Subject: Cleaning machines for our stations, call for offers

Dear design office,

Our transit authority wants a driverless machine that sweeps, scrubs and dries station floors at night and between peaks. Crews can't keep up by hand. We buy by public tender and expect to call off 300 machines a year. Offers over EUR 15,000 each are excluded.

One pass should sweep at least 700 mm, and scrub and dry 500 mm. We need 1,500 m² an hour. The machine carries 42 litres of clean water, 30 litres of waste water and at least 1 litre of litter. Our depots charge 24 V batteries of 60 Ah. One charge should last 2.4 hours at an average of 600 W. Cleaners must reach the litter and change the brush without tools.

It has to pass doors 900 mm wide, turn round in a passage 1.6 m wide, and be no longer than 1,000 mm, so that it fits our lift cars. Staff must see over it, so 1,350 mm is the greatest height. Some platform lifts carry only 300 kg, and it will ride them with both tanks full. Ramps rise 8%, and it must clean on them.

The public will be around it. At its working speed of 1 m/s, on a wet floor, it must stop before stairs and platform edges. Near people it may creep, but it must also stop when it touches someone. An emergency stop to ISO 13850 must be easy to see and to reach. If it fails, one person must be able to push it away; the place where they push has to take 250 N.

Regards,
Fleet and Facilities Purchasing

## Design

**What the stations ask**

A 500 mm track at 1 m/s covers 0.5 × 1 × 3,600 = 1,800 m² an hour, so 1,500 leaves 17% for overlap and turning. I take the empty machine at 180 kg. With 72 litres aboard it is 252 kg, which sets the loads on wheels and frame.

The 8% ramp asks for 252 × 9.81 × 0.08 = 198 N. I allow another 105 N for rolling and for the drag of brush and squeegee, a figure to be measured.

**Turning in 1.6 m**

A single steered drive wheel would need a steering axis, with its own motor and cables that turn with it. I use two driven wheels at the rear and one swivel caster in front. The machine then turns about the middle of its rear axle. Its farthest point is a side brush: its centre lies 254 mm out and 482 mm ahead of the axle, and it reaches 152 mm further. That makes a radius of 697 mm and a circle of 1.39 m.

The wheels are 170 mm across. Each needs (198 + 105) × 0.085 / 2 = 12.9 N m on the ramp. The 200 W gearmotors give 15 N m continuously and 30 at peak, at 112 rpm, which is 1 m/s. Each axle runs in two 6204 bearings in its own housing, so the gearbox carries torque and no wheel load. If half the full weight stood on one wheel, 1,236 N would act 40 mm outside the outer bearing. The 20 mm axle then sees 1,236 × 40 / 785 = 63 MPa. Even tripled for the sharp shoulder, 189 is under the 280 or so that C45 endures in reversed bending.

**One pass for litter and water**

Disc brushes scrub well but leave litter for a separate sweeping stage. A roller does both jobs. Mine is 110 mm across and 500 long and turns at 800 rpm. It throws litter up a ramp into a tray of about 1.5 litres. Two side brushes widen the swept path to about 810 mm.

With the deck at about 15 kg and friction at 0.3, the roller needs 150 × 0.3 × 0.055 = 2.5 N m. A 250 W motor through a 3:1 toothed belt gives 2.8.

Deck and squeegee each hang on parallel links 100 mm long, which keep them level while an actuator lifts them 40 mm. A rigid link to the actuator would press them onto the floor, so its pin runs in a slot and they ride on their own weight. The 500 N actuator has ample force for the 150 N deck.

The squeegee swings 15 degrees each way to follow turns. It is 500 mm wide, no wider than the roller, so I keep the water jets within the middle 350 mm. The waste water enters its tank 1.02 m up, which takes 10 kPa; the fan gives 12.

**Where the weight of water goes**

Tanks side by side would shift the load sideways as clean water becomes waste. I put them one behind the other across the full width, clean in front, with the battery under them on the base plate. They are rotomoulded in HDPE, which gives closed hollow shapes from a cheap tool. The fan's vacuum pulls on the waste tank's broad faces, so four moulded tunnels tie them together. The space under the lid is a drained pan, because someone will overfill it.

**Fifteen thousand euros, three hundred machines**

The price decides how the covers are made. Injection tools for covers this size would burden 300 machines a year too heavily. The large covers are formed from 4 mm ABS sheet and trimmed on a router. Forming asks for draft and for no undercuts, so the body is split into panels that each come off their tool in one direction. Only small shapes that can't be formed, such as the camera pods and the scooped nose, are injection moulded.

The frame follows the same logic. Castings would need patterns and machining. Laser-cut S235 needs only programs, and tabs in slots place most of the chassis plates for welding. The base plate is 8 mm, one diameter of thread for its M8 bolts; the bulkheads are 4 mm. The wet sheet-metal parts of deck and squeegee are stainless 304. Motors, actuators, caster, hinge and sensors are bought.

**Edges, people and a dead machine**

A lidar on the roof would miss low obstacles, so it looks out through a 30 mm slot between bumper and body. Five depth cameras and eight ultrasonic sensors cover what its plane misses.

Two laser sensors look through the same slot at the floor. They sit 289 mm up and point 20 degrees down, splayed by 22, which puts their spots about 750 mm ahead of the caster wheel. In the slot their beams pass 10 mm under the shell and 19 over the bumper. Only the rear wheels brake. With friction of 0.3 and, by estimate, 42% of the weight on them, they slow the machine at about 1.25 m/s². With 0.1 s of delay it stops in 0.1 + 1 / (2 × 1.25) = 0.5 m. The side brushes reach 170 mm ahead of the caster wheel, so it needs 670 mm of warning. Pointed 25 degrees down, the sensors would give only 600, and the brushes would end 70 mm over the edge.

The front beams are 0.84 m long on the level and 1.07 at the top of an 8% ramp. They trip beyond 1.2 m, at any drop of more than 125 mm. The two sensors under the tail have beams of 0.23 m and trip beyond 0.35.

A bumper that could absorb 1 m/s would be far too deep. The machine slows to 0.1 m/s near anything, and the bumper moves 25 mm and trips after 1. The run-on is 10 + 4 = 14 of the 24 mm that remain; from 0.15 m/s it would be 15 + 9 = 24, all of them.

The red button on top opens the contactor's coil circuit and the drivers' enable line. A handle at the rear frees both wheel brakes by cable. The push bar is a 25 × 2 mm aluminium tube; 250 N in its middle gives 250 × 312 / 4 / 770 = 25 MPa.

**Cables, assembly and service**

Most of the electronics hang on the front bulkhead, under a sloping shield. Cables pass base plate, front bulkhead and roof in grommets and glands, with slack to deck, squeegee and lid. The 38 mm suction hose lies in a bow that the lowered squeegee draws out.

Assembly runs upward: welded chassis, caster and bumper bar, deck, squeegee, drives, front bulkhead, battery and fan, tanks, rear bulkhead, roof, then covers. The right skirt is a door held by a magnet. Behind it, tray and roller come out sideways after thumb screws are undone. Each side brush comes off downward after one more.

**Check against the brief**

- Sweeping 700 mm: met, about 810. Scrubbing 500 mm: met. Drying 500 mm: met, as the blades run just past the ends of the 500 mm plate. Cut as short as the steel strips that clamp them, they would miss it by 2 to 4 mm. In turns tighter than about 0.5 m some water may be left for the next lane; to be tested.
- 1,500 m² an hour: 1,800 before overlap, turns, creeping and ramps; to be tested.
- 42 litres clean: not sure. About 43 to the brim, but 41.7 if the tank is 1% small each way; the mould must gain half a litre. Some 3 litres lie below the empty switch, so 2.4 hours needs a flow of about 0.27 L/min.
- 30 litres waste: just missed. Up to the switch, 32.2 less 2.1 for the tunnels and 0.5 for the standpipe leaves 29.6. With that tolerance the tank must gain 1.4; to be tested. It fills first if more than 75% of the water is recovered.
- 1 litre of litter: met, 1.5. Access without tools: met for tray, roller and side brushes. A socket-head screw under each side brush would need a key, so a knurled thumb screw holds it; the set screw that turns the hub ends at the shaft's flat and slides off with it. That the thumb screws stay tight is to be tested.
- 2.4 hours: 24 × 60 / 600 = 2.4, with no reserve. Fan and roller alone are rated at 550 W, so they must run below their ratings; to be tested. Roller and wheels take 210 + 105 W before losses, so the fan's share must be worked out. The depots can charge its 24 V and 60 Ah if their chargers suit LiFePO4, which we have to ask.
- 900 mm doors: met, about 810 over the brushes. 1.6 m passage: met, 1.39.
- 1,000 mm length: met, about 830, and 880 with the squeegee fully swung. 1,350 mm height: met, 1,204 over the button.
- 300 kg lift: met, 252.
- 8% ramp: motor torque met if the drag stays within my allowance, 12.9 of 15 N m; drag and grip on a wet ramp to be tested.
- Stopping at edges: met forward by the sums, with about 750 mm of warning against 500 + 170 = 670. The 42% is a guess, but 36 would still do: 100 + 472 + 170 = 742 mm. Down a wet 8% ramp only 1.25 − 0.78 = 0.47 m/s² of braking is left, so the controller must hold it to 0.5 m/s there, which takes 50 + 270 = 320 mm. In reverse at 1 m/s I estimate 320 against 310 for the wheels, which is thin, and the tail would end over the edge. The controller must therefore hold backing to 0.1 m/s, which takes only 10 + 2 = 12 mm. Neither limit is in the model yet. Both distances are to be tested, as are edges met at a slant, and whether a dark, wet floor sends back enough light at 20 degrees.
- Stopping on touch: missed at the rear and along the sides behind the bumper, where nothing senses contact, and a push square on the bumper's side may not trip it. Down an 8% ramp the front shell can touch first: the bumper leads it by 29 mm, but the lean takes 0.08 × 420 = 34. Contact edges on the front shell, along the bumper's sides, both skirts and round the tail must stop it, clear of the bumper's travel, the charging contacts and the sensors; their depth and price have to be worked out. In front, 0.15 m/s would leave no margin on a wet floor, so the controller holds creeping to 0.1 m/s. That takes 10 + 4 = 14 of the 24 mm, but 10 + 11 = 21 down a wet ramp; both are to be tested.
- Emergency stop: in plain view on top, but ISO 13850 asks for a yellow ground and the lid is grey. A yellow disc must be added; conformity to be tested.
- 250 N on the handle: tube met, 25 MPa against the 240 at which 6061-T6 yields; its mounting on the rear bulkhead to be tested.
- Pushed away by one person: one handle frees both brakes; the force, with the gearmotors turned backwards and the deck perhaps still down, to be tested. Up a ramp it takes 198 + 105 = 303 N, over the 250, and once freed it can run away. Deck and squeegee need a hand lift, and the brakes a release that must be held.
- EUR 15,000: not costed; to be done before we offer. Formed covers, folded steel and bought drives serve it.

**Not yet safe at a touch**

The model that follows has no contact edges yet, and they hold up its release.

design.py (build123d, millimetres) builds the pieces and their assembly, and ends with product, the parts list, where each made piece names the folder of its shop programs. Its other words: bodies: what moves as one, the first standing still; joins: how the copies of a body hold; joints: a tree, each at 0 in the pose drawn; stops: copies that meet at the end of a range; loops: pins that close a linkage; couples: gears, screws, belts and cables; rolls: how it runs on the floor; springs: their two ends; cables: drawn only; order: each copy with the way it comes from, and how far; show: about six seconds of the product at work; along: threaded on before the wire is fixed; carries: the load of its use; yearly: how many are made in a year; spec: the ratings, loads, sizes and flows of such a product; drives: what moves each axis. Part 1 of 5:

FILE: design.py
"""Driverless sweeper-scrubber-dryer: 500 mm roller, two side brushes, 42 + 30 L, 24 V 60 Ah."""
import math
from bisect import bisect
from collections import namedtuple
from functools import cache, partial

from build123d import *


# ======== Skin. The robot drives toward -y. u is the angle round the body: 0 at the nose, 90 on its left (+x), 180 behind.
WAIST = 40  # y of the widest line
BODY = [  # z, front, fullness in front, fullness behind
    (240, -350, 5.9, 4.6), (400, -351, 5.4, 4.5), (570, -342, 4.7, 4.35), (760, -324, 3.9, 4.2), (950, -308, 3.25, 4.1), (1200, -284, 2.4, 3.55)]
FLANK_AT, SIDE_LEAN, BACK_AT, REAR_LEAN = (240, 324), 3.7, (570, 370), 7  # z and half width, z and y of the back; both lean in, and more so at the top
FOOT, BELT = 262, 535  # lower edge of the pale body; seam between its side panels
RIM = [(0, 747), (17, 752), (31, 770), (42, 802), (53, 845), (65, 893), (80, 943), (102, 991), (122, 1029), (145, 1048), (180, 1052)]  # u, z of the hood's edge
SEAM = [(240, -133), (418, -118), (535, -102), (745, -57), (958, 19), (1030, 50)]  # z, y of the front shell's edge
TAIL_U = 135  # the rear panel's seams
SHOULDER, SHOULDER_NOSE, SHOULDER_H = 9, 3, 75  # the step in to the hood
SCOOP_BROW, SCOOP_DEEP, SCOOP_END, SCOOP_D, SCOOP_W = 1006, 974, 815, 42, 122
ARCH = [(240, 150), (365, 164), (437, 188), (502, 228), (550, 275), (590, 340), (610, 420)]  # z, y of the step over the rear wheels
ARCH_D = 4
DRAIN = [  # u, z of the drain hose, depth of its groove, how far its centre lies inside the skin
    (97, 567, 20, 13), (100.5, 620, 20, 3), (103.6, 692, 19, 2), (108.5, 757, 18, -1), (115.4, 824, 14, -5), (124, 884, 13, -8),
    (140, 940, 9, -11), (152, 970, 4, -16), (165, 995, 0, -19.8), (180, 1008, 0, -19.8), (195, 998, 0, -19.8), (210, 971, 5, -15),  # its crest lies above any level in the tank
    (222, 948, 12, -9), (230, 924, 13, -9.5), (236, 896, 13, -10), (240, 868, 11, -11), (243, 840, 6, -12), (245, 810, 2, -16), (246, 785, 0, -18)]
GROOVE_W = 20
CROWN = [(-310, 1116), (-220, 1157), (-60, 1187), (20, 1187), (150, 1169), (320, 1110)]  # y, z along the top
HOOD_R = 36
LID_W, LID_FRONT, LID_REAR, LID_R = 250, -242, 214, 50
SKIRT = (336, -371, 410, 8, 4.9)  # half width, front, rear, fullness in front and behind
SKIRT_TOP, SKIRT_LOW, BUMPER_LOW, SKIRT_SEAM = 232, 38, 70, -168
SKIRT_LEAN, SKIRT_R, SKIRT_TUCK, SHELF_W, SHELF_RELIEF, NECK = 9, 16, 9, 34.5, 2.5, 300
WALL, GAP = 4, 1.5
LAP, LAP_L, LAP_YS = WALL + GAP, 4, (-122, -55)  # the skirts' noses are let in under the bumper's wings, which slide over them
PULL_AT, PULL, DISH_AT, DISH, DISH_D, DISH_BLEND = (276, 184), (54, 24), (274, 183), (80, 50), 5, 15  # y, z and size of the finger hole in each skirt, and of the dish round it


def through(table, x, column=1):
    """A smooth curve through a table's rows that never overshoots them."""
    k = min(max(bisect(table, (x,)) - 1, 0), len(table) - 2)
    rate = lambda i: (table[i + 1][column] - table[i][column]) / (table[i + 1][0] - table[i][0])

    def slope(i):
        p, q = rate(max(i - 1, 0)), rate(min(i, len(table) - 2))
        return 2 * p * q / (p + q) if p * q > 0 else 0

    h, a, b = table[k + 1][0] - table[k][0], table[k][column], table[k + 1][column]
    t = (x - table[k][0]) / h
    if not 0 <= t <= 1:
        return a + t * h * slope(k) if t < 0 else b + (t - 1) * h * slope(k + 1)
    return (1 + 2 * t) * (1 - t) ** 2 * a + t * (1 - t) ** 2 * h * slope(k) + t * t * (3 - 2 * t) * b + t * t * (t - 1) * h * slope(k + 1)


def ease(t):
    t = min(max(t, 0), 1)
    return t * t * (3 - 2 * t)


def ramp(t, soft):
    """Nought below zero and t above it, with a rounded knee."""
    return max(t, 0) if abs(t) >= soft else (t + soft) ** 2 / (4 * soft)


def girth(z):
    """Half width, front, rear and the two fullnesses of the body at a height."""
    top = ramp(z - 1000, 120)
    half = FLANK_AT[1] - math.tan(math.radians(SIDE_LEAN)) * (z - FLANK_AT[0]) - 0.065 * top
    rear = BACK_AT[1] - math.tan(math.radians(REAR_LEAN)) * (z - BACK_AT[0]) - 0.1 * top - 0.036 * ramp(530 - z, 60)
    return half, through(BODY, z), rear, through(BODY, z, 2), through(BODY, z, 3)


def steps(*marks):
    """From, step, to, step, to ...: evenly spaced values."""
    out = [marks[0]]
    for step, to in zip(marks[1::2], marks[2::2]):
        start, count = out[-1], max(round(abs(to - out[-1]) / step), 1)
        out += [start + (to - start) * k / count for k in range(1, count + 1)]
    return out


def plan(u, half, front, rear, n_front, n_rear, inset=0):
    """x, y on a rounded outline."""
    s, c = math.sin(math.radians(u)), math.cos(math.radians(u))
    depth, n = (WAIST - front, n_front) if c > 0 else (rear - WAIST, n_rear)
    r = (abs(s) ** n + abs(c) ** n) ** (-1 / n)
    return (half - inset) * r * s, WAIST - (depth - inset) * r * c


def off_nose(u):
    return abs((u + 180) % 360 - 180)


def rim(u):
    return through([(-RIM[1][0], RIM[1][1]), *RIM, (360 - RIM[-2][0], RIM[-2][1])], off_nose(u))


def dome(u, z, inset=0, share=1):
    """A point of the plain hood; with a smaller share of the shoulder's step, of the body under it."""
    inset += share * (SHOULDER_NOSE + (SHOULDER - SHOULDER_NOSE) * ease(off_nose(u) / 70))
    return (*plan(u, *girth(z), inset), z)


def flank(u, z, inset=0):
    """A point of the plain body, with its shoulder."""
    return dome(u, z, inset, ease(0.8 * (1 + (z - rim(u)) / SHOULDER_H)) / ease(0.8))


@cache
def groove_line(z):
    """The points of the groove's middle line that lie near a height, each with its depth."""
    if z is None:
        return [(flank(u, through(DRAIN, u)), through(DRAIN, u, 2)) for u in steps(DRAIN[0][0], 0.05, 116, 0.25, 228, 0.1, DRAIN[-1][0])]
    return [q for q in groove_line(None) if abs(q[0][2] - z) < 2 * GROOVE_W]


def arched(u, z, inset=0):
    """A point of the body with a step over each rear wheel."""
    y = flank(u, z)[1]
    return flank(u, z, inset + ARCH_D * (z < 640) * ease(0.5 + (y - through(ARCH, z)) * (1 - 0.6 * ease((z - 400) / 180)) / 30))


def pale(u, z):
    """A point of the pale body, with the drain hose's groove."""
    if not (80 < u % 360 < 260 and groove_line(round(z))):
        return arched(u, z)
    point = flank(u, z)
    away, depth = min((math.dist(point, q), depth) for q, depth in groove_line(round(z)))
    return arched(u, z, depth * math.exp(-(away / GROOVE_W) ** 3))


def front(u, v):
    """The front shell: v runs from 0 at its foot to 1 under the hood."""
    return flank(u, FOOT + (rim(u) - GAP - FOOT) * v)


def crown(x, y):
    return x, y, through(CROWN, y)


def lid(y, x):
    return crown(-x, y)


def scoop(u, z):
    """A point of the nose, where it is scooped out under the downward camera."""
    x, y, z = dome(u, z)
    up = ramp((z - SCOOP_END) / (SCOOP_DEEP - SCOOP_END), 0.12)
    floor, ceiling = SCOOP_D * up ** 1.3, ramp((SCOOP_BROW - z) * SCOOP_D / (SCOOP_BROW - SCOOP_DEEP), 7)
    depth = floor - ramp(floor - ceiling, 12)
    return x, y + depth * ease((SCOOP_W * (0.78 + 0.28 * min(up, 1.1)) - abs(x)) / 56), z


def hood(u, v, low=None):
    """The hood: v climbs its side from 0 to 1, rounds the edge to 2, and reaches the middle of the crown at 3."""
    edge, low = crown(*dome(u, 1140, HOOD_R)[:2])[2] - HOOD_R, low or rim(u)
    if v <= 1:
        return dome(u, low + (edge - low) * v)
    turn, scale = min(v - 1, 1) * math.pi / 2, min(3 - v, 1)
    x, y, _ = dome(u, edge + HOOD_R * math.sin(turn), HOOD_R * (1 - math.cos(turn)))
    x, y, top = crown(x * scale, y * scale)
    return x, y, edge + HOOD_R * math.sin(turn) + (top - edge - HOOD_R) * ease(v - 1)


def apron(u, v, inset, draft, sunk=0):
    """The shape that bumper and skirts share: v is the height up to the rounded edge, and runs on over the shelf."""
    knee, r = SKIRT_TOP - SKIRT_R, SKIRT_R - sunk
    z, turn, shelf = min(v, knee), min(max(v - knee, 0) / SKIRT_R, math.pi / 2), v - knee - SKIRT_R * math.pi / 2
    inset += SKIRT_LEAN * max((z - 150) / (knee - 150), 0) ** 2 + SKIRT_R - r * math.cos(turn) + max(shelf, 0)
    inset += SKIRT_TUCK * ease((off_nose(u) - 108) / 18) * ease((162 - z) / 50)
    return (*plan(u, *SKIRT, inset), z + r * math.sin(turn) + draft * ramp(shelf, 4))


def lap(u):
    """How far a skirt is let in."""
    return LAP * ease((LAP_YS[1] - plan(u, *SKIRT)[1]) / (LAP_YS[1] - LAP_YS[0]))


def skirt(u, v, inset=0):
    """The side skirts, with the lap in front and the dish behind."""
    along = max(abs(plan(u, *SKIRT)[1] - DISH_AT[0]) - (DISH[0] - DISH[1]) / 2, 0)
    return apron(u, v, inset + DISH_D * ease((DISH[1] / 2 - math.hypot(along, v - DISH_AT[1])) / DISH_BLEND), 0.05, lap(u))


def bumper(u, v):
    """The bumper has a level shelf, and draft on its wall."""
    return apron(u, v, -0.03 * ramp(160 - v, 20), 0)


def inward(surface, u, v, depth=0):
    """The point that lies depth under a surface, and the outward normal there."""
    at = lambda du, dv: Vector(surface(u + du, v + dv))
    dv = max(0.002, abs(v) / 2000)
    normal = (at(0.05, 0) - at(-0.05, 0)).cross(at(0, dv) - at(0, -dv)).normalized()
    return at(0, 0) - normal * depth, normal


@cache
def normals(surface, us, v):
    return [inward(surface, u, v) for u in us]


def skin(surface, us, vs, depth, ring=False):
    """The face that lies depth under a surface, lofted through one section for each v."""
    rows = [normals(surface, tuple(us[:-1] if ring else us), v) for v in vs]
    face = Shell.make_loft([Wire(Edge.make_spline([p - n * depth for p, n in row], periodic=ring, parameters=us)) for row in rows]).face()
    cubic = face.geom_adaptor().VDegree() <= 3  # only a cubic loft stays fair between its sections
    return face if cubic else skin(surface, us, [vs[0], (vs[0] + vs[1]) / 2, *vs[1:]], depth, ring)


def layer(surface, us, vs, outer=0, inner=WALL, ring=False):
    """A solid wall between two depths under a surface."""
    top, under = skin(surface, us, vs, outer, ring), skin(surface, us, vs, inner, ring)
    borders = [e for e in top.edges() if not ring or e.is_closed]
    edges = [Face.make_surface_from_curves(e, under.edges().sort_by(lambda g: (g @ 0.5 - e @ 0.5).length)[0]) for e in borders]
    return Solid(Shell([top, under, *edges])).fix()


def prism(plane, *runs, reach=500):
    """A cutter square to the plane, bounded by runs of points: a curve through each run of three or more, lines between."""
    runs = [[tuple(plane.to_local_coords(Vector(p)))[:2] for p in run] for run in runs]
    with BuildPart() as cutter:
        with BuildSketch(plane):
            with BuildLine():
                for run, after in zip(runs, (*runs[1:], runs[0])):
                    if len(run) > 1:
                        Spline(*run) if len(run) > 2 else Line(*run)
                    Line(run[-1], after[0])
            make_face()
        extrude(amount=reach, both=True)
    return cutter.part


def solve(function, low, high):
    """Where a function passes through zero."""
    rising = function(high) > 0
    for _ in range(36):
        middle = (low + high) / 2
        low, high = (low, middle) if (function(middle) > 0) == rising else (middle, high)
    return middle


def u_at(y, z, surface=flank):
    return solve(lambda u: surface(u, z)[1] - y, 20, 160)


def seam_line(side, shift):
    return [flank(side * u_at(through(SEAM, z) + shift, z), z) for z in steps(240, 40, 1040)]


def tail_line(side, shift):
    """Where the inner faces of side and rear panel meet."""
    return [inward(pale, side * (TAIL_U + shift), z, WALL)[0] for z in steps(240, 50, 440, 16, 664, 44, 840, 12, 996, 42, 1080)]


def rim_line(us):
    return [flank(u, rim(u) - GAP) for u in us]


def side_plane(side):
    """Side and rear panels are trimmed square to their lean."""
    return Plane(Rot(0, -side * SIDE_LEAN, 0) * Plane.YZ.location)


REAR_PLANE = Plane(Rot(REAR_LEAN, 0, 0) * Plane.XZ.location)


def side_cutters(side, upper):
    """Between the two upright seams; from the belt up to the hood or down to the foot."""
    level = lambda z: [(side * girth(z)[0], y, z) for y in (420, -300)]
    limits = (rim_line([side * u for u in steps(56, 4, 148)]), level(BELT + GAP / 2)) if upper else (level(BELT - GAP / 2), level(FOOT)[::-1])
    return prism(side_plane(side), seam_line(side, GAP / 2), tail_line(side, 0)[::-1]), prism(side_plane(side), *limits)


HOOD_US, HOOD_VS = steps(-180, 5, 180), steps(0, 0.1, 0.9, 0.05, 1, 0.2, 2, 0.05, 2.1, 0.1, 2.7)
FRONT_US, FRONT_VS = steps(-92, 3, 92), steps(-0.1, 0.1, 0.7, 0.05, 0.8, 0.02, 1)
SIDE_US, SIDE_ZS = steps(54, 3, 87, 0.9, 141, 2, 155), steps(BELT - 22, 5, 603, 12, 795, 8, 985, 12, 1069)
LOW_US, LOW_ZS = steps(57, 5, 102, 1.2, 144, 2, 150), steps(FOOT - 22, 20, 430, 10, BELT + 25)
REAR_US, REAR_ZS = steps(105, 2.5, 255), steps(FOOT - 32, 40, 470, 15, 560, 6, 632, 15, 662, 30, 815, 8, 1000, 15, 1090)
SKIRT_US, SKIRT_VS = steps(50, 3, 65, 1.5, 80, 3, 110, 1.5, 116, 0.5, 130, 2, 160), steps(SKIRT_LOW - 18, 18, 110, 10, 150, 4, 210, 3.5, 245, 6, 257, 12, 329)
BUMPER_US, BUMPER_VS = steps(-80, 2.5, 80), steps(BUMPER_LOW - 30, 10, 210, 3.5, 245, 6, 257, 15, 287, 35, 462)


def trimmed(blank, *keep, less=()):
    with BuildPart() as piece:
        add(blank)
        for cutter in keep:
            add(cutter, mode=Mode.INTERSECT)
        for cutter in less:
            add(cutter, mode=Mode.SUBTRACT)
    return piece.part


# ======== Sizes of what the covers hide
SIDES = (1, -1)
UP, DOWN, AHEAD, BEHIND = (0, 0, 1), (0, 0, -1), (0, -1, 0), (0, 1, 0)
BASE_T = 8  # one diameter of thread for the M8 bolts
BASE_TOP = FOOT + BASE_T
BEND = 1.5  # inside radius of a bend, in thicknesses
WHEEL_D, WHEEL_W, WHEEL_X, AXLE_Y, HUB_D, HUB_L = 170, 42, 258, 232, 140, 25
AXLE_Z = WHEEL_D / 2
DRIVE_X, DRIVE_T, DRIVE_PILOT, DRIVE_PCD, CROSS_Y = 188, 8, 56, 76, 150
CASTER_Y, CASTER_H, CASTER_D, CASTER_LEAD, CASTER_BOLTS = -266, 128, 100, 32, (80, 60)
BEAM_X, PLATE_T = 114, 6  # inner face of the beams, hangers and ears that carry the links
NOSE_RIB_GAP, NOSE_RELIEF = 20, 3  # between the two ribs over the caster; how far the nose plate's reliefs reach past its bends
BRUSH_X, BRUSH_Y, BRUSH_R, BRUSH_TILT, TUFTS, TUFT_D = 254, -250, 152, 5, 11, 6  # the front tufts end on the floor
TUFT_ROOT, BRUSH_FACE, BRUSH_NECK = (24, 59), 92, 28
BRUSH_SET = 12  # for work the arms are set down in their slots until the tufts bend on the floor; they are drawn up and straight
LIDAR_Y, LIDAR_Z, LIDAR_PITCH = -285, 194, 48
# The bumper trips after 1 mm. From 0.1 m/s, with 0.1 s of delay, the robot runs on 13 mm on a dry floor and 14 on a wet one
BUMPER_TRAVEL, BAR_Y, GUIDE_X, GUIDE_Z, GUIDE_YS, SWITCH_Z = 25, -351, 78, 190, (-307, -236), 171
FLAG, SWITCH_GAP, SWITCH_L = (50, 2), 1, 40  # a washer under each guide's head rests on the rear tab, over a switch that opens when it leaves
LINER_D, GUIDE_HOLE, GUIDE_SWAY = 12, 12.5, 3  # the rear guides are slots: a knock on a corner rocks the bumper toward that side's switch; only its straight travel is a joint
BAR_HALF, BAR_LOW, BUFFER_Y, CUSHION = 180, 98, BAR_Y + 3 + BUMPER_TRAVEL, (340, 50, 15)  # the bar backs the bumper down to a foot's height, behind foam, and ends on the nose beams
# The drop sensors trip beyond 1.2 m in front and 0.35 m behind, so that the top of an 8% ramp doesn't stop the robot, but a stair does.
# They look at the floor 750 mm before the caster and 320 behind the wheels; the side brushes reach 170 before the caster. Only the rear wheels brake: on a wet floor (friction 0.3), with 0.1 s of delay,
# a stop from 1 m/s takes 500 mm forward, which unloads them, and 310 in reverse
DROP_BENDS, DROP_REACH, DROP_SCREWS = {"Front sensor bracket": 70, "Sensor bracket": 37}, 15, (14, 26)
FRONT_DROP, BEAM_SLOT = (82, -238, 22), (75, 16, 34)  # x, y and splay on the base plate; the beam's slot in it: how far ahead, width, length
REAR_DROP = (66, 150, 70)  # how far out on the tail guard's wing, z, and how far the bracket dips
DOOR_AT, DOOR_OPEN, KNUCKLE, KNUCKLE_Z = (-NECK - 10, -142), 90, (20, 4, 60), 88  # the right skirt is a door to tray and roller
DOOR_WEB, DOOR_WEB_YS, DOOR_EAR, DOOR_LEG_Y = SKIRT[0] - LAP - WALL - 0.3, (-170, -122), 9, -114  # the web of its bracket ends the swing on the chassis' leg
DOOR_PLAY = 1  # end room under the knuckle, and under the pin's clip
CATCH_AT, MAGNET = (125, 207), (20, 7)
SLOT_WALL, SLOT_WALL_Z = ((296, -144), (122, -185)), SKIRT_TOP + 2  # x, y of the ends of the wall that closes the lidar's slot behind
RELEASE_AT, RELEASE_LEVER = (160, 420), (54, 156, 28)  # u, z of the brakes' handle; the cable's stop on a gearmotor: ahead of its axis, in from its flange, and up
HOSE_NOTCH = (42, 326)  # half width and front edge of the suction hose's way through the base plate
TAB, TAB_PLAY = 20, 0.2  # tabs in slots place the welded plates
TABS = {"Nose beam": (-130, 0), "Drive plate": (225, 300), "Link hanger": (190,), "Cross plate": (-70, 70), "Tank bearer": (-190, 150)}
LINK_L, LINK_RISE, LINK_PITCH, LINK_T, PIN_D = 100, 20, 50, 4, 10  # the parallel links, drawn raised
LINK_RUN, LINK_ANGLE, LIFT = math.sqrt(LINK_L ** 2 - LINK_RISE ** 2), math.degrees(math.asin(LINK_RISE / LINK_L)), 2 * LINK_RISE
STROKE, FLOAT = 50, 20  # roller and blades meet the floor after LIFT; the rest of the stroke is for their bend and wear, and runs out in slots, so that they ride on their weight
LINK_GAP, EAR_GAP, PIN_GRIPS = 2.5, 23, {"Link pin": 13, "Fork pin": 20, "Lift pin": 36, "Door pin": KNUCKLE[2] + 10 + 2 * DOOR_PLAY}  # a link's side from its hanger; between the ears that take an actuator's rod
DECK_PIVOT, SQUEEGEE_PIVOT, ACTUATOR_L = (-200, 90), (174, 160), 250  # y, z of each lower link's pivot on the chassis
ROLLER_Y, ROLLER_D, ROLLER_L, CHEEK_X, CHEEK_T = -22, 110, 500, 253, 5
ROLLER_Z = ROLLER_D / 2 + LIFT
DECK_FRONT, DECK_REAR, DECK_LOW, DECK_TOP, MOTOR_Y, MOTOR_Z, BELT_X = -88, 128, 54, 158, 85, 197, 275.5
HOUSING_PCD, MOTOR_BOLTS, BRUSH_PCD, FAN_PCD = 56, (52, 52), 35, 152
BIG_PULLEY, SMALL_PULLEY, BELT_SET, GUARD_H = 75.3, 24.3, 6, 30  # HTD 5M, 48 and 16 teeth; the motor slides in slots to tighten the belt
TRAY_Y, TRAY_Z, SPRAY_Y, NIPPLE_X = (44, 122), (61, 121), DECK_FRONT + 9.5, 170
RAMP, RAMP_T = ((24, DECK_LOW), (40, 103)), 3  # y, z of the face that leads litter from the roller over the tray's lip
LIP_T, LIP_DROP, LIP_GRIP, LIP_XS, SIDE_LIP_YS = 3, 12.5, 18, steps(-235, 94, 235), (-80, 18)  # rubber lips close the lowered deck down to the floor
SWING_Y, SWING, STOP_R, BLADE_H, SQUEEGEE_W, PORT_Y = 318, 15, 28, 45, 500, 384
SQUEEGEE_Z, ARM_T, BLADE_BEND, JOCKEY_SET = LIFT + BLADE_H, 6, 3, 6  # the blades give so much before the wheels carry; slots set it
ARM_TOP = SQUEEGEE_Z + 4 + ARM_T
SWING_Z, SPRING_Z = ARM_TOP + 2, ARM_TOP + 26  # underside of the carrier's foot; the centring springs
REAR_ARC, FRONT_ARC = (405, 680), (363, 2000)  # y in the middle and radius of the faces that the blades lie on
BAND_XS, KNOB_AT, POST_AT, JOCKEY_AT = (-236, -150, -55, 55, 150, 236), (100, 377), (64, 368), (205, 401, LIFT + BLADE_BEND + 20)
EYE_L = 10  # of the eye studs that the centring springs hook into
FRONT_WALL, REAR_WALL, WALL_T, SHELF_Z, ROOF_Z = -150, 235, 4, 500, 1080
TANK_PLAY, TANK_SPLIT, RIB_ZS, RIB, RIB_R = 0.3, 43, (650, 780, 910), (30, 6), 8  # the clean tank's grooves: radius, depth
TUNNEL_X, TUNNEL_ZS, TUNNEL_DS = 85, (715, 865), (46, 60)  # four tunnels tie the waste tank's broad faces together: the fan's 12 kPa draws them in by 4 mm
WASTE_FLOOR, WASTE_R, BEARER_YS = ((-100, 552), (160, 524)), 10, (76, 188)  # x, z: level under the standpipe, then falling to a sump at the drain
PAD, PAD_GAP, SIDE_PAD_Z = (20, 75, 15), 10, SHELF_Z + 85  # foam, squeezed by a third, takes up the tanks' 1% of tolerance: it holds them sideways and against the front bulkhead
NECK_SEAL, TOP_GAP, NECK_PLAY = (15, 20), 13, 6  # foam rings hold them down, and seal the roof round their necks
SIDE_PAD_YS = (-30, 172)
TANK_TOP, TANK_HALF, TANK_R, TANK_WALL, NECK_H = ROOF_Z - TOP_GAP, (240, 205), 20, 5, 35
CLEAN_Y, WASTE_Y, CLEAN_NECK, WASTE_NECK = (FRONT_WALL + WALL_T + TANK_PLAY, TANK_SPLIT), (TANK_SPLIT + TANK_PLAY, REAR_WALL - PAD_GAP), (96, 96), (240, 130)  # an arm passes the waste tank's mouth
CLEAN_MID, WASTE_MID = sum(CLEAN_Y) / 2, sum(WASTE_Y) / 2
PIPE_X, PIPE_Y, CAGE_X, PIPE_Z, INLET_AT, OUTLET_AT, DRAIN_AT = -140, 141, -92, (470, 1028), (110, 1020), (200, -110), (90, 552)
LEVELS = [(-98, 540), (90, 973)]  # y, z of the float switches: clean tank empty; waste tank full at 30 L, 15 mm before 20 L/s of air lifts the ball onto its seat
PAN, PAN_RIM, PAN_R, SPILL_AT, SPILL_WAY = [(86, -250.5), (195, -161), (236, 126), (178, 214)], (3, 25), 20, (-220.5, 112), (-245, 130)  # the roof is a pan under the whole lid, drained to the floor
WEIR, WEIR_H, SPILL_HOSE = [(-x, y) for x, y in PAN[2:]], 8, 28  # what the drain can't take leaves over a weir at the right rear corner, far from the electrics: a tap's 20 L/min stands 19 mm deep
SHIELD_Z, SHIELD, SHIELD_FALL = 890, (390, 70), 12  # a shed roof over the electrics
FAN_TOP, EXHAUST_AT, BATTERY_AT, BATTERY = 466, (0, PIPE_Y), (-50, -6), (400, 142, 205)
PUMP_AT, VALVE_AT, HOSE_WAY, GLAND_AT = (225, 140), (250, -20), (250, -98), (70, 325)
FLOOR_WAYS, WALL_WAYS, ROOF_WAY = [(60, -178), (152, 203)], [(-85, 400), (170, 330)], (110, -203)  # where cables pass
GROMMETS = {"Floor grommet": (48, BASE_T, 2), "Wall grommet": (68, WALL_T, 2), "Bar grommet": (12, 3, 2)}  # hole, sheet, lip
SEAL_HOLE, SEAL_T, SQUEEZE = 26, 1.5, 1.03  # rubber is made so much larger than its hole, which squeezes its wall by 11 to 25%
TAIL_FLANGE, GUARD_Y, GUARD_T, GUARD_HALF, WING, TAIL_SONAR = 380, 410, 4, 150, 14, (52, 207)
MOUNT_YS, MOUNT_Z, MOUNT_W, STAY_AT, STAY_T, REST_AT, TIE_ZS = (-15, 125), 241, 50, (150, -20), 3, (138, -165), (775, 1024, 1066)  # ties: front shell, rear panel, and the latter's screws
PANEL_FOOT_YS, PANEL_FOOT_W, PANEL_FOOT_LEAN = (-98, 205), 36, 30  # two feet hold each lower side panel's bottom edge
CAP_T, CAP_TAB, GASKET_T = 2, (80, 24), 4  # the waste tank's lid is a steel plate on a lipped gasket
LID_RIB, LID_RIB_X, LID_RIB_YS = (8, 24), 58, (-225, -185, -140, -100, -60, 20, 60, 105, 150, 201)
BOARD_AT, BOARD, BOARD_HOLES = (110, 800), (160, 110), (148, 98)
PLUGS = {  # the controller's sockets, from the middle of the board
    "Supply": (66, -45), "Pump": (48, -45), "Valve": (32, -45), "Lights": (16, -45), "Coil": (0, -45), "Drive bus": (-19, -45), "Right bumper": (-38, -45), "Right drop": (-56, -45),
    "Left bumper": (68, -28), "Left drop": (68, -14), "Left sonar 1": (68, 0), "Left sonar 2": (68, 14), "Left sonar 3": (68, 28),
    "Right sonar 1": (-68, -28), "Right sonar 2": (-68, -14), "Right sonar 3": (-68, 0), "Computer bus": (-68, 28), "Clean level": (-12, 45), "Waste level": (2, 45), "Stop": (22, 45),
    "Left rear drop": (42, 45), "Left sonar 4": (58, 45), "Right rear drop": (-30, 45), "Right sonar 4": (-46, 45)}
BOXES = {  # bought electrics on the front bulkhead: x, z, width, height, depth
    "Computer": (-105, 800, 170, 120, 55), "Traction driver": (-115, 610, 150, 100, 36), "Cleaning driver": (115, 610, 130, 84, 36),
    "Converter": (175, 430, 70, 74, 32), "Contactor": (-175, 450, 50, 60, 62), "Radio": (0, 980, 84, 60, 26),
    "Loudspeaker": (0, 330, 60, 60, 30)}  # it sounds through the floor grommets beside it, and the lidar's slot
FUSE_AT, FUSE_BOX = (-232, -108, 385), (90, 44, 36)  # beside the battery, behind the lower right panel

# ======== Sizes of what shows
OVALS = [(25, 573), (54.8, 575), (85, 575)]  # u, z; the pair in front lies level
OVAL_L, OVAL_W, OVAL_H, OVAL_SPIGOT = 64, 36, 9, 16
WINDOW_Z, WINDOW, NOSE_LEAN, MICROPHONE = 1057, (66, 32, 5), 8, (0, 1.32)
POD_AT, POD_LEAN, POD_TURN, POD_D, POD_FACE, POD_WALL = (291, -106, 1034), 7, 19, 152, 102, 2.5
HANDLE_X, HANDLE_Y, HANDLE_Z, HANDLE_D, HANDLE_HALF, POST_END = 156, 362, 1098, 25, 173, 18.5
STOP_Y, STRIP_Z, STRIP_END, HOSE_D, HOSE_PITCH, HOSE_CUFF = -68, (177, 204), -242, 32, 10, 16
DISPLAY_Z, DISPLAY, REAR_CAMERA_Z, KEY_Z, LID_OPEN = 800, (180, 110, 10), 660, 890, 100
HINGE_SCREWS = (90, 40)
SOCKET_AT, SOCKET_D, SOCKET_L = (200, 380), 24, 36  # u, z and size of the hand charger's socket
PLUG_HOLE = 15  # passes a USB type C plug, 12.35 x 6.5
CAMERA, CAMERA_SCREWS, CAMERA_BACK, PANE, SCOOP_WALL = (60, 22, 16), 68, 45, (62, 26, 3), 3
SCOOP_BOND = 0.28  # the adhesive's gap round the scoop, filled and painted over
BEZEL_SEAT, BEZEL_L, BEZEL_BOSS = -5.3, CAMERA_SCREWS + 12, 9
SEAM_SCREWS = [(88.4, 935, 105), (77, 739, 145), (71.3, 549, 80), (71, 523, 152), (106.5, 496, 0)]  # u, z, and which way the strap behind it runs
STRAP_W, STRAP_T, STRAP_ENDS = 20, 4, (-11, 61)
BLOCKS = {  # bonded to the rear panel: u and z from and to; u, z of its screws; thickness
    "Corner block": (118.5, 141, 514, 561, [(130, 550), (121, 524)], 6.5), "Tail block": (119, 141, 1002, 1022, [(121.5, 1012)], 8.5)}


# ======== Places
def aim(at, axis, x=None):
    """A place with its z along an axis."""
    return Plane(Vector(at), x_dir=x, z_dir=Vector(axis)).location


def across(side, x, y, z):
    """A place whose z points out to one side, with its x up."""
    return aim((side * x, y, z), (side, 0, 0), UP)


def on(surface, u, v, depth=0):
    """A place on a cover, with z outward and x level."""
    point, normal = inward(surface, u, v, depth)
    return aim(point, normal, Vector(UP).cross(normal))


def ring(count, pcd, start=0):
    return [Rot(0, 0, start + 360 * k / count) * Pos(pcd / 2, 0) for k in range(count)]


def corners(width, height):
    return [Pos(i * width / 2, j * height / 2) for i in SIDES for j in SIDES]


def pivots(lift, end):
    """y, z of a lift's lower and upper pin: on the chassis at end 0, on what is lifted at end 1."""
    return [(lift[0] + end * LINK_RUN, lift[1] + end * LINK_RISE + k * LINK_PITCH) for k in (0, 1)]


def arc_place(arc, x, out):
    """On a squeegee wall, at a blade screw; z points away from the suction channel."""
    (y, radius), way = arc, 1 if arc is REAR_ARC else -1
    return Pos(0, y - radius, SQUEEGEE_Z - 13) * Rot(0, 0, -math.degrees(math.asin(x / radius))) * aim((0, radius + way * out, 0), (0, way, 0))


def tank_side(z):
    return TANK_HALF[0] + (TANK_HALF[1] - TANK_HALF[0]) * (z - SHELF_Z) / (TANK_TOP - SHELF_Z)


def on_tank(y, z):
    """On a tank's left side, with z outward."""
    return aim((tank_side(z), y, z), (TANK_TOP - SHELF_Z, 0, TANK_HALF[0] - TANK_HALF[1]))


def on_wing(side, along, z):
    """On the outside of a tail guard's wing, with x toward its tip."""
    bend = (1 + BEND) * GUARD_T
    return Pos(side * GUARD_HALF, GUARD_Y + GUARD_T - bend, z) * Rot(0, 0, -side * WING) * aim((side * along, bend, 0), BEHIND, (side, 0, 0))


def foot_place(u):
    point, normal = inward(pale, u, BASE_TOP + 20, WALL + 0.3)
    return aim((point.X, point.Y, BASE_TOP), UP, Vector(normal.X, normal.Y, 0))


def side_foot_place(side):
    point, normal = inward(flank, side * u_at(FRONT_WALL - 20, TIE_ZS[0]), TIE_ZS[0], WALL + 0.62)
    return aim((point.X, FRONT_WALL, point.Z), AHEAD, Vector(normal.X, 0, normal.Z))


def under_wall(point):
    """The point of the pale body's inner face that lies nearest."""
    half, ahead, behind = girth(point.Z)[:3]
    u = math.degrees(math.atan2(point.X / half, (WAIST - point.Y) / (WAIST - ahead if point.Y < WAIST else behind - WAIST)))
    return inward(pale, u, point.Z, WALL)[0]


def strap_places(u, z, turn):
    """A flat strap that lies against the wall behind a screw, and the screw."""
    start = on(pale, u, z, WALL) * Rot(0, 0, turn)
    near, *_, far = rows = [[under_wall((start * Pos(x * STRAP_W / 2, y)).position) for x in (-1, 0, 1)] for y in steps(STRAP_ENDS[0], 12, STRAP_ENDS[1])]
    normal = (far[2] - near[0]).cross(far[0] - near[2]).normalized()
    screw = aim(start.position, normal, start.y_axis.direction.cross(normal))
    return screw * Pos(0, 0, min((p - start.position).dot(normal) for row in rows for p in row) - 0.06), screw * Pos(0, 0, WALL - 0.1)


@cache
def hose_path():
    """The drain hose's middle line: from the tank's spigot up the groove and over the back."""
    start, cuff = ((SPIGOT * Pos(0, 0, h)).position for h in (5, 5 + HOSE_CUFF))
    us = (100.5, 102, 103.6, 106, 108.5, 112, 115.4, 120, 124, *steps(131, 9, 212, 5, 232, 2.5, 234.5))
    *rest, past = [Vector(flank(u, through(DRAIN, u), through(DRAIN, u, 3))) for u in (*us, us[-1] + 2)]
    way = (past - rest[-1]).normalized()
    middle = Edge.make_spline([cuff, Vector(286, 88, 572), *rest], tangents=[SPIGOT.z_axis.direction, way], scale=False)
    return Wire([Edge.make_line(start, cuff), middle, Edge.make_line(rest[-1], rest[-1] + way * HOSE_CUFF)])


def clip_place(u):
    """On the drain hose's middle line: z points away from the rear panel, and y along the hose."""
    t = solve(lambda t: flank(u, through(DRAIN, u))[0] - (hose_path() @ t).X, 0.4, 0.92)
    along, normal = hose_path() % t, inward(flank, u, through(DRAIN, u))[1]
    return aim(hose_path() @ t, normal - along * normal.dot(along), along.cross(normal))


LIFTS = (DECK_PIVOT, SQUEEGEE_PIVOT)
AXLES = [across(s, DRIVE_X, AXLE_Y, AXLE_Z) for s in SIDES]
BRUSHES = [Pos(s * BRUSH_X, BRUSH_Y, BRUSH_R * math.sin(math.radians(BRUSH_TILT)) + TUFT_D / 2) * Rot(BRUSH_TILT, 0, 0) for s in SIDES]
TUFT_WAY = Vector(BRUSH_R - TUFT_ROOT[0], 0, -TUFT_ROOT[1])
TUFT_PLACES = [Rot(0, 0, 360 * k / TUFTS - 90) * aim((TUFT_ROOT[0], 0, TUFT_ROOT[1]), TUFT_WAY) for k in range(TUFTS)]
STUBS = [across(1, CHEEK_X + CHEEK_T, ROLLER_Y, ROLLER_Z), across(-1, CHEEK_X + 2 * CHEEK_T, ROLLER_Y, ROLLER_Z)]
BELT_WAY = Vector(0, MOTOR_Y - ROLLER_Y, MOTOR_Z - ROLLER_Z)
BELT_PLANE = Plane((0, ROLLER_Y, ROLLER_Z), BELT_WAY, (1, 0, 0))
MOTOR_FACE = across(1, CHEEK_X, MOTOR_Y, MOTOR_Z)
LINK_PINS = {(lift, end): [across(s, BEAM_X + PLATE_T, y, z) for y, z in pivots(lift, end) for s in SIDES] for lift in LIFTS for end in (0, 1)}
ACTUATORS = [Pos(0, pivots(lift, 1)[1][0], pivots(lift, 1)[1][1] + ACTUATOR_L) for lift in LIFTS]
FORK_PINS = [at * across(-1, 10, 0, 0) for at in ACTUATORS]
LIFT_PINS = [at * across(-1, EAR_GAP / 2 + PLATE_T, 0, -ACTUATOR_L) for at in ACTUATORS]
JOCKEYS = [across(s, *JOCKEY_AT) for s in SIDES]
CARRIER_Y = pivots(SQUEEGEE_PIVOT, 1)[0][0] + 20
SWING_PIN = aim((0, SWING_Y, SWING_Z), DOWN)
SPIGOT, PROBES = on_tank(*DRAIN_AT), [on_tank(*at) for at in LEVELS]
INLET = aim((INLET_AT[0], WASTE_Y[1], INLET_AT[1]), BEHIND, DOWN)
FAN, FAN_LUGS, PIPE_SEAT = Pos(PIPE_X, PIPE_Y, FAN_TOP), ring(3, FAN_PCD, 90), aim((PIPE_X, PIPE_Y, WASTE_FLOOR[0][1]), DOWN)
NOSE_PLANE = Plane(Rot(-NOSE_LEAN, 0, 0) * Plane.XZ.location)
NOSE = aim(dome(0, SCOOP_DEEP), NOSE_PLANE.z_dir, (1, 0, 0))
NOSE_WINDOW = aim(dome(0, WINDOW_Z), NOSE_PLANE.z_dir, (1, 0, 0))
REAR_WINDOW, DISPLAY_PLACE = (aim(flank(180, z), -REAR_PLANE.z_dir, (-1, 0, 0)) for z in (REAR_CAMERA_Z, DISPLAY_Z))
KEY_PLACE, RELEASE, SOCKET = on(pale, 180, KEY_Z), on(pale, *RELEASE_AT), on(pale, *SOCKET_AT)
SCOOP_WINDOW = on(scoop, 0, (SCOOP_BROW + SCOOP_DEEP) / 2 + 1)
POD = Pos(POD_AT) * Rot(0, -POD_LEAN, 0) * Plane.YZ.location
POD_WINDOW = POD * Rot(0, 0, -POD_TURN) * Pos(-3, -44, -13) * Rot(58, 0, 0)
STOP = aim(crown(0, STOP_Y), inward(crown, 0, STOP_Y)[1], (1, 0, 0))
HINGE = aim(crown(0, LID_REAR), inward(crown, 0, LID_REAR)[1], (1, 0, 0))
LID_RESTS = [on(crown, s * REST_AT[0], REST_AT[1], WALL + 0.14) for s in SIDES]
HINGE_AXIS = (HINGE * Pos(0, 0, 6.5)).position
FOOT_REACH, FOOT_LEANS = 32, {"Front foot": 0, "Rear foot": 5, "Side foot": 11}
FEET = {"Front foot": [foot_place(s * 24) for s in SIDES], "Rear foot": [foot_place(s * 158) for s in SIDES], "Side foot": [side_foot_place(s) for s in SIDES]}


def both(place):
    """A place on the left, and its mirror image on the right."""
    flip = lambda v: Vector(-v.X, v.Y, v.Z)
    return [place, aim(flip(place.position), flip(place.z_axis.direction), -flip(place.x_axis.direction))]


def box_place(name):
    return aim((BOXES[name][0], FRONT_WALL, BOXES[name][1]), AHEAD, (1, 0, 0))


def box_screws(width, height):
    return corners(width + 14, height - 24) if height > 80 else [Pos(s * (width / 2 + 7), 0) for s in SIDES]


FUSE_PLACE = aim(FUSE_AT, (-1, 0, 0), UP)
BOARD_PLACE = aim((BOARD_AT[0], FRONT_WALL - 10, BOARD_AT[1]), AHEAD, (1, 0, 0))
PANES = [NOSE_WINDOW * Pos(0, 0, BEZEL_SEAT), REAR_WINDOW * Pos(0, 0, BEZEL_SEAT), SCOOP_WINDOW * Pos(0, 0, -SCOOP_WALL - 2.32), *both(POD_WINDOW * Pos(0, 0, -POD_WALL - 2))]
CAMERAS = [at * Pos(0, 0, -gap) for at, gap in zip(PANES, (4, 2.6, 2.6, 2.6, 2.6))]
CAMERA_BACKS = [at * Pos(0, 0, -CAMERA[2]) * Rot(180, 0, 0) for at in CAMERAS]  # all but the rear one are screwed to steel brackets, clear of the covers
OVAL_PLACES = {(u, s): on(flank, s * u, z) * Rot(0, 0, 90 * (u > 45)) for u, z in OVALS for s in SIDES}
OVAL_PLACES |= {(180, s): on_wing(s, *TAIL_SONAR) for s in SIDES}  # these look back for docking
STRAPS, STRAP_SCREWS = ([at for row in SEAM_SCREWS for at in both(strap_places(*row)[k])] for k in (0, 1))
BLOCK_SCREWS = {(name, s, z): on(pale, s * u, z, 0.1) for name, block in BLOCKS.items() for s in SIDES for u, z in block[4]}
GUIDES = [aim((s * GUIDE_X, 0, GUIDE_Z), BEHIND) for s in SIDES]
HOSE_CLIPS = [clip_place(u) for u in (166, 194)]
MOUNTS, CATCH = [Pos(NECK, y) for y in MOUNT_YS], Pos(-NECK - MAGNET[1], CATCH_AT[0]) * Rot(0, 0, 180)
KNUCKLE_PLACE = Pos(*DOOR_AT, KNUCKLE_Z)
DROPS = [*[Pos(s * FRONT_DROP[0], FRONT_DROP[1], BASE_TOP) * Rot(0, 0, s * FRONT_DROP[2] - 90) for s in SIDES],
         *[on_wing(s, *REAR_DROP[:2]) * Rot(0, 0, s * REAR_DROP[2]) * Pos(0, 0, -GUARD_T) * Rot(180, 0, 0) for s in SIDES]]
DROP_SEATS = {name: Pos(0, 0, (1 + BEND) * 3) * Rot(0, -bend, 0) * Pos(DROP_REACH, 0, -(1 + BEND) * 3) * Rot(180, 0, 0) for name, bend in DROP_BENDS.items()}
DROP_BRACKETS = [(name, k) for name in DROP_BENDS for k in (1, 2)]
RAMP_LOW, RAMP_HIGH = (Vector(0, *point) for point in RAMP)
RAMP_PLANE = Plane(RAMP_LOW, (-1, 0, 0), (RAMP_HIGH - RAMP_LOW).cross(Vector(1, 0, 0)))
LIGHT_FEED = on(bumper, 7.6, sum(STRIP_Z) / 2)
CHARGE = aim((0, GUARD_Y + GUARD_T, 186), BEHIND, (1, 0, 0))

FIT = {  # what goes where: job: piece, places. Screws into metal have a DIN 267-28 patch that locks and seals, but for knobs and thumb screws
    "caster bolts": ("Screw M8x20", [Pos(0, CASTER_Y, CASTER_H - 4) * c * Rot(180, 0, 0) for c in corners(*CASTER_BOLTS)]),
    "drive bolts": ("Screw M6x30", [a * Pos(0, 0, DRIVE_T + 10) * r for a in AXLES for r in ring(4, DRIVE_PCD, 45)]),
    "arm screws": ("Screw M6x10", [b * across(s, BEAM_X + PLATE_T + 4 - BRUSH_X, y, BRUSH_FACE + 32) for b, s in zip(BRUSHES, SIDES) for y in (-18, 18)]),
    "idler screws": ("Thumb screw", [across(-1, CHEEK_X + 2 * CHEEK_T, y, z) for y, z in ((-98, 134), (25, 146))]),
    "brush motor screws": ("Screw M4x10", [b * Pos(0, 0, BRUSH_FACE - 4) * r * Rot(180, 0, 0) for b in BRUSHES for r in ring(4, BRUSH_PCD, 45)]),
    "lidar screws": ("Screw M4x10", [Pos(0, LIDAR_Y, LIDAR_Z + 4) * c for c in corners(LIDAR_PITCH, LIDAR_PITCH)]),
    "hub screws": ("Brush screw", [b * aim((0, 0, 50), DOWN) for b in BRUSHES]),
    "front foot screws": ("Button screw M5x12", [f * aim((-FOOT_REACH, 0, -BASE_T), DOWN) for f in FEET["Front foot"]]),
    "rear foot screws": ("Button screw M5x8", [f * Pos(-FOOT_REACH, 0, 2) for f in FEET["Rear foot"]]),
    "motor screws": ("Screw M5x12", [MOTOR_FACE * Pos(0, 0, CHEEK_T) * c for c in corners(*MOTOR_BOLTS)]),
    "pump screws": ("Screw M5x12", [Pos(*PUMP_AT, BASE_TOP + 5) * c for c in corners(72, 60)]),
    "valve screws": ("Screw M5x12", [Pos(VALVE_AT[0] + s * 23, VALVE_AT[1], BASE_TOP + 5) for s in SIDES]),
    "hood screws": ("Button screw M4x8", [Pos(0, STAY_AT[1], ROOF_Z + WALL_T + STAY_T) * c for c in corners(224, 104)]),
    "front drop screws": ("Button screw M4x10", [at * Pos(-x, 0, 3) for at in DROPS[:2] for x in DROP_SCREWS]),
    "rear drop screws": ("Button screw M4x8", [at * aim((-x, 0, -GUARD_T), DOWN) for at in DROPS[2:] for x in DROP_SCREWS]),
    "lip screws": ("Button screw M4x8", [RAMP_PLANE.location * Pos(x, LIP_GRIP / 2, RAMP_T + LIP_T + 2) for x in LIP_XS]),
    "skirt screws": ("Button screw M6x10", [at * across(1, 3, 0, MOUNT_Z) for at in MOUNTS]),
    "panel foot screws": ("Button screw M6x10", [across(s, NECK + 2, y, MOUNT_Z) for s in SIDES for y in PANEL_FOOT_YS]),
    "side foot screws": ("Button screw M5x10", [f * aim((-FOOT_REACH, 0, -WALL_T), DOWN) for f in FEET["Side foot"]]),
    "rear stay screws": ("Button screw M5x8", [aim((s * 20, REAR_WALL + WALL_T + 2, TIE_ZS[2]), BEHIND) for s in SIDES]),
    "fuse bracket screws": ("Button screw M5x8", [aim((FUSE_AT[0] + 28, FRONT_WALL, FUSE_AT[2] + dz), AHEAD) for dz in (-40, 20)]),
    "nose bracket screws": ("Button screw M5x10", [Pos(s * 20, -232, ROOF_Z + WALL_T) for s in SIDES]),
    "camera back screws": ("Pan screw M3x6", [at * Pos(s * CAMERA_BACK / 2, 0, 2) for at in (CAMERA_BACKS[0], *CAMERA_BACKS[2:]) for s in SIDES]),

    "hub set screws": ("Set screw M5x10", [b * aim((BRUSH_NECK / 2, 0, 75), (1, 0, 0)) for b in BRUSHES]),  # they end at the shafts' flats, and slide off with the hubs
    "pulley set screw": ("Set screw M4x5", [MOTOR_FACE * aim((9.5, 0, BELT_X - CHEEK_X - 10), (1, 0, 0))]),
    "stop screw": ("Screw M6x8", [Pos(0, SWING_Y + STOP_R, ARM_TOP)]),
    "housing screws": ("Button screw M5x10", [a * Pos(0, 0, 5) * r for a in STUBS for r in ring(3, HOUSING_PCD)]),
    "belt guard screws": ("Button screw M5x10", [BELT_PLANE.location * Pos(d, 0, CHEEK_X + CHEEK_T + GUARD_H + 1.5) for d in (58, 96)]),
    "tail screws": ("Button screw M5x12", [aim((s * 110, GUARD_Y + GUARD_T, z), BEHIND) for s in SIDES for z in (172, 212)]),
    "band screws": ("Button screw M4x10", [arc_place(arc, x, 5) for arc in (FRONT_ARC, REAR_ARC) for x in BAND_XS]),
    "bar screws": ("Button screw M5x10", [Pos(s * x, -290, SKIRT_TOP) for s in SIDES for x in (58, 165)]),
    "front wall bolts": ("Screw M8x12", [Pos(s * x, FRONT_WALL - 22, BASE_TOP + WALL_T) for s in SIDES for x in (145, 225)]),
    "rear wall bolts": ("Screw M8x12", [Pos(s * x, REAR_WALL + WALL_T + 22, BASE_TOP + WALL_T) for s in SIDES for x in (100, 215)]),
    "battery bolts": ("Screw M8x12", [Pos(*BATTERY_AT, BASE_TOP + 4) * c for c in corners(BATTERY[0] + 24, 90)]),
    "front shelf screws": ("Screw M6x12", [aim((x, FRONT_WALL, SHELF_Z - 24), AHEAD) for x in (-110, 100, 0)]),
    "rear shelf screws": ("Screw M6x12", [aim((x, REAR_WALL + WALL_T, SHELF_Z - 24), BEHIND) for x in (-190, -70, 110, 190)]),
    "roof screws": ("Screw M6x12", [Pos(x, FRONT_WALL - 22, ROOF_Z + WALL_T) for x in (-150, 0, 150)]),
    "hinge bracket screws": ("Screw M6x12", [aim((s * 40, REAR_WALL + WALL_T + 4, HANDLE_Z + 4), BEHIND) for s in SIDES]),
    "fan screws": ("Screw M4x10", [FAN * Pos(0, 0, -4) * r * Rot(180, 0, 0) for r in FAN_LUGS]),
    "handle bolts": ("Screw M8x160", [aim((s * HANDLE_X, HANDLE_Y + POST_END, HANDLE_Z), BEHIND) for s in SIDES]),
    "handle nuts": ("Nut M8", [aim((s * HANDLE_X, REAR_WALL - WALL_T, HANDLE_Z), AHEAD, (1, 0, 0)) for s in SIDES]),
    "box screws": ("Button screw M4x6", [box_place(name) * Pos(0, 0, 2) * c for name in BOXES for c in box_screws(*BOXES[name][2:4])]),
    "fuse box screws": ("Button screw M4x6", [FUSE_PLACE * Pos(0, 0, 2) * c for c in box_screws(*FUSE_BOX[:2])]),
    "shield screws": ("Button screw M4x6", [aim((x, FRONT_WALL - 2, SHIELD_Z + 20), AHEAD) for x in (-160, 0, 160)]),
    "charge screws": ("Button screw M4x6", [CHARGE * Pos(s * 72, 0, 2) for s in SIDES]),
    "board screws": ("Pan screw M3x6", [BOARD_PLACE * Pos(0, 0, 1.6) * c for c in corners(*BOARD_HOLES)]),
    "board spacers": ("Spacer M3x10", [BOARD_PLACE * c for c in corners(*BOARD_HOLES)]),
    "lidar spacers": ("Spacer M4x60", [Pos(0, LIDAR_Y, LIDAR_Z) * c for c in corners(LIDAR_PITCH, LIDAR_PITCH)]),
    "panel screws": ("Flat screw M4x10", [*STRAP_SCREWS, *BLOCK_SCREWS.values()]),
    "panel inserts": ("Insert M4", [at * Pos(0, 0, -WALL - 0.1) for at in BLOCK_SCREWS.values()]),
    "hinge screws": ("Flat screw M4x12", [HINGE * Pos(0, 0, 3.2) * c for c in corners(*HINGE_SCREWS)]),
    "camera screws": ("Tapping screw 2.9", [at * aim((s * CAMERA_SCREWS / 2, 0, -BEZEL_BOSS - 3), DOWN) for at in PANES[1:2] for s in SIDES]),
    "sonar nuts": ("Thin nut M10x1", [at * aim((0, 0, -6), DOWN) for at in OVAL_PLACES.values()]),
    "link pins": ("Link pin", [at for pins in LINK_PINS.values() for at in pins]),
    "fork pins": ("Fork pin", FORK_PINS),
    "lift pins": ("Lift pin", LIFT_PINS),
    "link bushes": ("Pivot bush", [at * Pos(0, 0, -PLATE_T - LINK_GAP) for pins in LINK_PINS.values() for at in pins]),
    "door pins": ("Door pin", [KNUCKLE_PLACE * aim((0, 0, -5 - DOOR_PLAY), DOWN, BEHIND)]),
    "door bushes": ("Pivot bush", [KNUCKLE_PLACE * at for at in (Pos(0, 0, KNUCKLE[2]), Rot(180, 0, 0))]),
    "door magnet": ("Door magnet", [across(-1, NECK, *CATCH_AT)]),
    "swing screw": ("Swing screw", [SWING_PIN]),
    "swing nut": ("Thin nut M8", [Pos(0, SWING_Y, SWING_Z + PLATE_T)]),
    "jockey screws": ("Jockey screw", [at * Pos(0, 0, 1.6) for at in JOCKEYS]),
    "jockey washers": ("Washer M8", JOCKEYS),
    "jockey nuts": ("Nut M8", [at * aim((0, 0, -4), DOWN) for at in JOCKEYS]),
    "bumper switches": ("Proximity switch", [aim((s * GUIDE_X, GUIDE_YS[1], SWITCH_Z), AHEAD, (1, 0, 0)) for s in SIDES]),
    "drop sensors": ("Drop sensor", [at * DROP_SEATS[name] for at, (name, _) in zip(DROPS, DROP_BRACKETS)]),
    "fan mounts": ("Rubber mount", [FAN * r for r in FAN_LUGS]),
    "knobs": ("Star knob", [Pos(s * KNOB_AT[0], KNOB_AT[1], ARM_TOP) for s in SIDES]),
    "posts": ("Spring post", [Pos(s * POST_AT[0], POST_AT[1], ARM_TOP) for s in SIDES]),
    "spring eyes": ("Spring eye", [aim((s * POST_AT[0], CARRIER_Y + PLATE_T, SPRING_Z), BEHIND, (1, 0, 0)) for s in SIDES]),
    "guide nuts": ("Lock nut M8", [g * Pos(0, 0, BAR_Y) * Rot(180, 0, 0) for g in GUIDES]),
    "handle plugs": ("Handle plug", [across(s, HANDLE_HALF, HANDLE_Y, HANDLE_Z) for s in SIDES]),
    "floor grommets": ("Floor grommet", [*[Pos(s * x, y, BASE_TOP) for s in SIDES for x, y in FLOOR_WAYS], Pos(*HOSE_WAY, BASE_TOP)]),
    "glands": ("Gland M16", [Pos(s * GLAND_AT[0], GLAND_AT[1], BASE_TOP) for s in SIDES]),
    "wall grommets": ("Wall grommet", [aim((x, FRONT_WALL, z), AHEAD) for x, z in WALL_WAYS]),
    "roof gland": ("Gland M12", [Pos(*ROOF_WAY, ROOF_Z + WALL_T)]),
    "bar grommet": ("Bar grommet", [aim((LIGHT_FEED.position.X, BAR_Y + 3, LIGHT_FEED.position.Z), BEHIND)]),
    "tank seals": ("Tank seal", [PROBES[0], aim((*OUTLET_AT, SHELF_Z), DOWN), PROBES[1]]),
    "wall pads": ("Tank pad", [aim((s * 110, REAR_WALL, z), AHEAD, UP) for s in SIDES for z in (610, 940)]),
    "side pads": ("Tank pad", [across(-s, -tank_side(SIDE_PAD_Z) - PAD_GAP, y, SIDE_PAD_Z) for s in SIDES for y in SIDE_PAD_YS]),
    "tray screw": ("Thumb screw", [across(-1, CHEEK_X + CHEEK_T + 1.5, sum(TRAY_Y) / 2, TRAY_Z[1] + 13)]),
}


def behind_each(job, piece, depth, turn=180):
    """One of a piece on the axis of each of a job's screws or pins, so far under its head."""
    return piece, [at * Pos(0, 0, -depth) * Rot(turn, 0, 0) for at in FIT[job][1]]


CLINCH_HOLES = {"Clinch nut M5": 6.4, "Clinch nut M6": 8.7}
FIT |= {"belt guard spacers": behind_each("belt guard screws", "Spacer M5x30", 1.5, 0), "tail spacers": behind_each("tail screws", "Spacer M5x30", GUARD_T, 0),
        **{f"{kind} clips": behind_each(f"{kind} pins", "Clip", PIN_GRIPS[f"{kind.title()} pin"] + 1.12, 0) for kind in ("link", "fork", "lift", "door")},
        **{job.replace("screws", "nuts"): behind_each(job, "Clinch nut M6", 2 * WALL_T) for job in ("front shelf screws", "rear shelf screws", "roof screws")},
        "caster nuts": behind_each("caster bolts", "Lock nut M8", 4 + PLATE_T), "knob nuts": behind_each("knobs", "Clinch nut M6", ARM_T + 4),
        "bar nuts": behind_each("bar screws", "Clinch nut M5", WALL + 3), "foot nuts": behind_each("front foot screws", "Clinch nut M5", BASE_T + 2),
        **{job.replace("screws", "nuts"): behind_each(job, "Clinch nut M5", WALL_T + 2) for job in ("side foot screws", "nose bracket screws")}}


def places(piece):
    return [at for name, spots in FIT.values() if name == piece for at in spots]


def named(*jobs):
    """The copies that do these jobs."""
    out = []
    for job in jobs:
        before = list(FIT)[:list(FIT).index(job)]
        first = sum(len(FIT[other][1]) for other in before if FIT[other][0] == FIT[job][0])
        out += [f"{FIT[job][0]}-{first + k + 1}" for k in range(len(FIT[job][1]))]
    return out


def of(piece, *numbers):
    return [f"{piece}-{n}" for n in numbers]


# ======== Sheet metal: a flat outline in a plane, with flanges bent from its edges
Sheet = namedtuple("Sheet", "plane t outline flanges windows holes", defaults=((), (), ()))
Flange = namedtuple("Flange", "a b angle length")  # from a to b with the sheet on the left; a positive angle folds to the plane's +z; a length or an outline
Bore = namedtuple("Bore", "at d how")  # how: cut, drill, tap, ream, a fine thread's pitch, or ("slot", length along its x)
CLEAR = {3: 3.4, 4: 4.5, 5: 5.5, 6: 6.6, 8: 9}
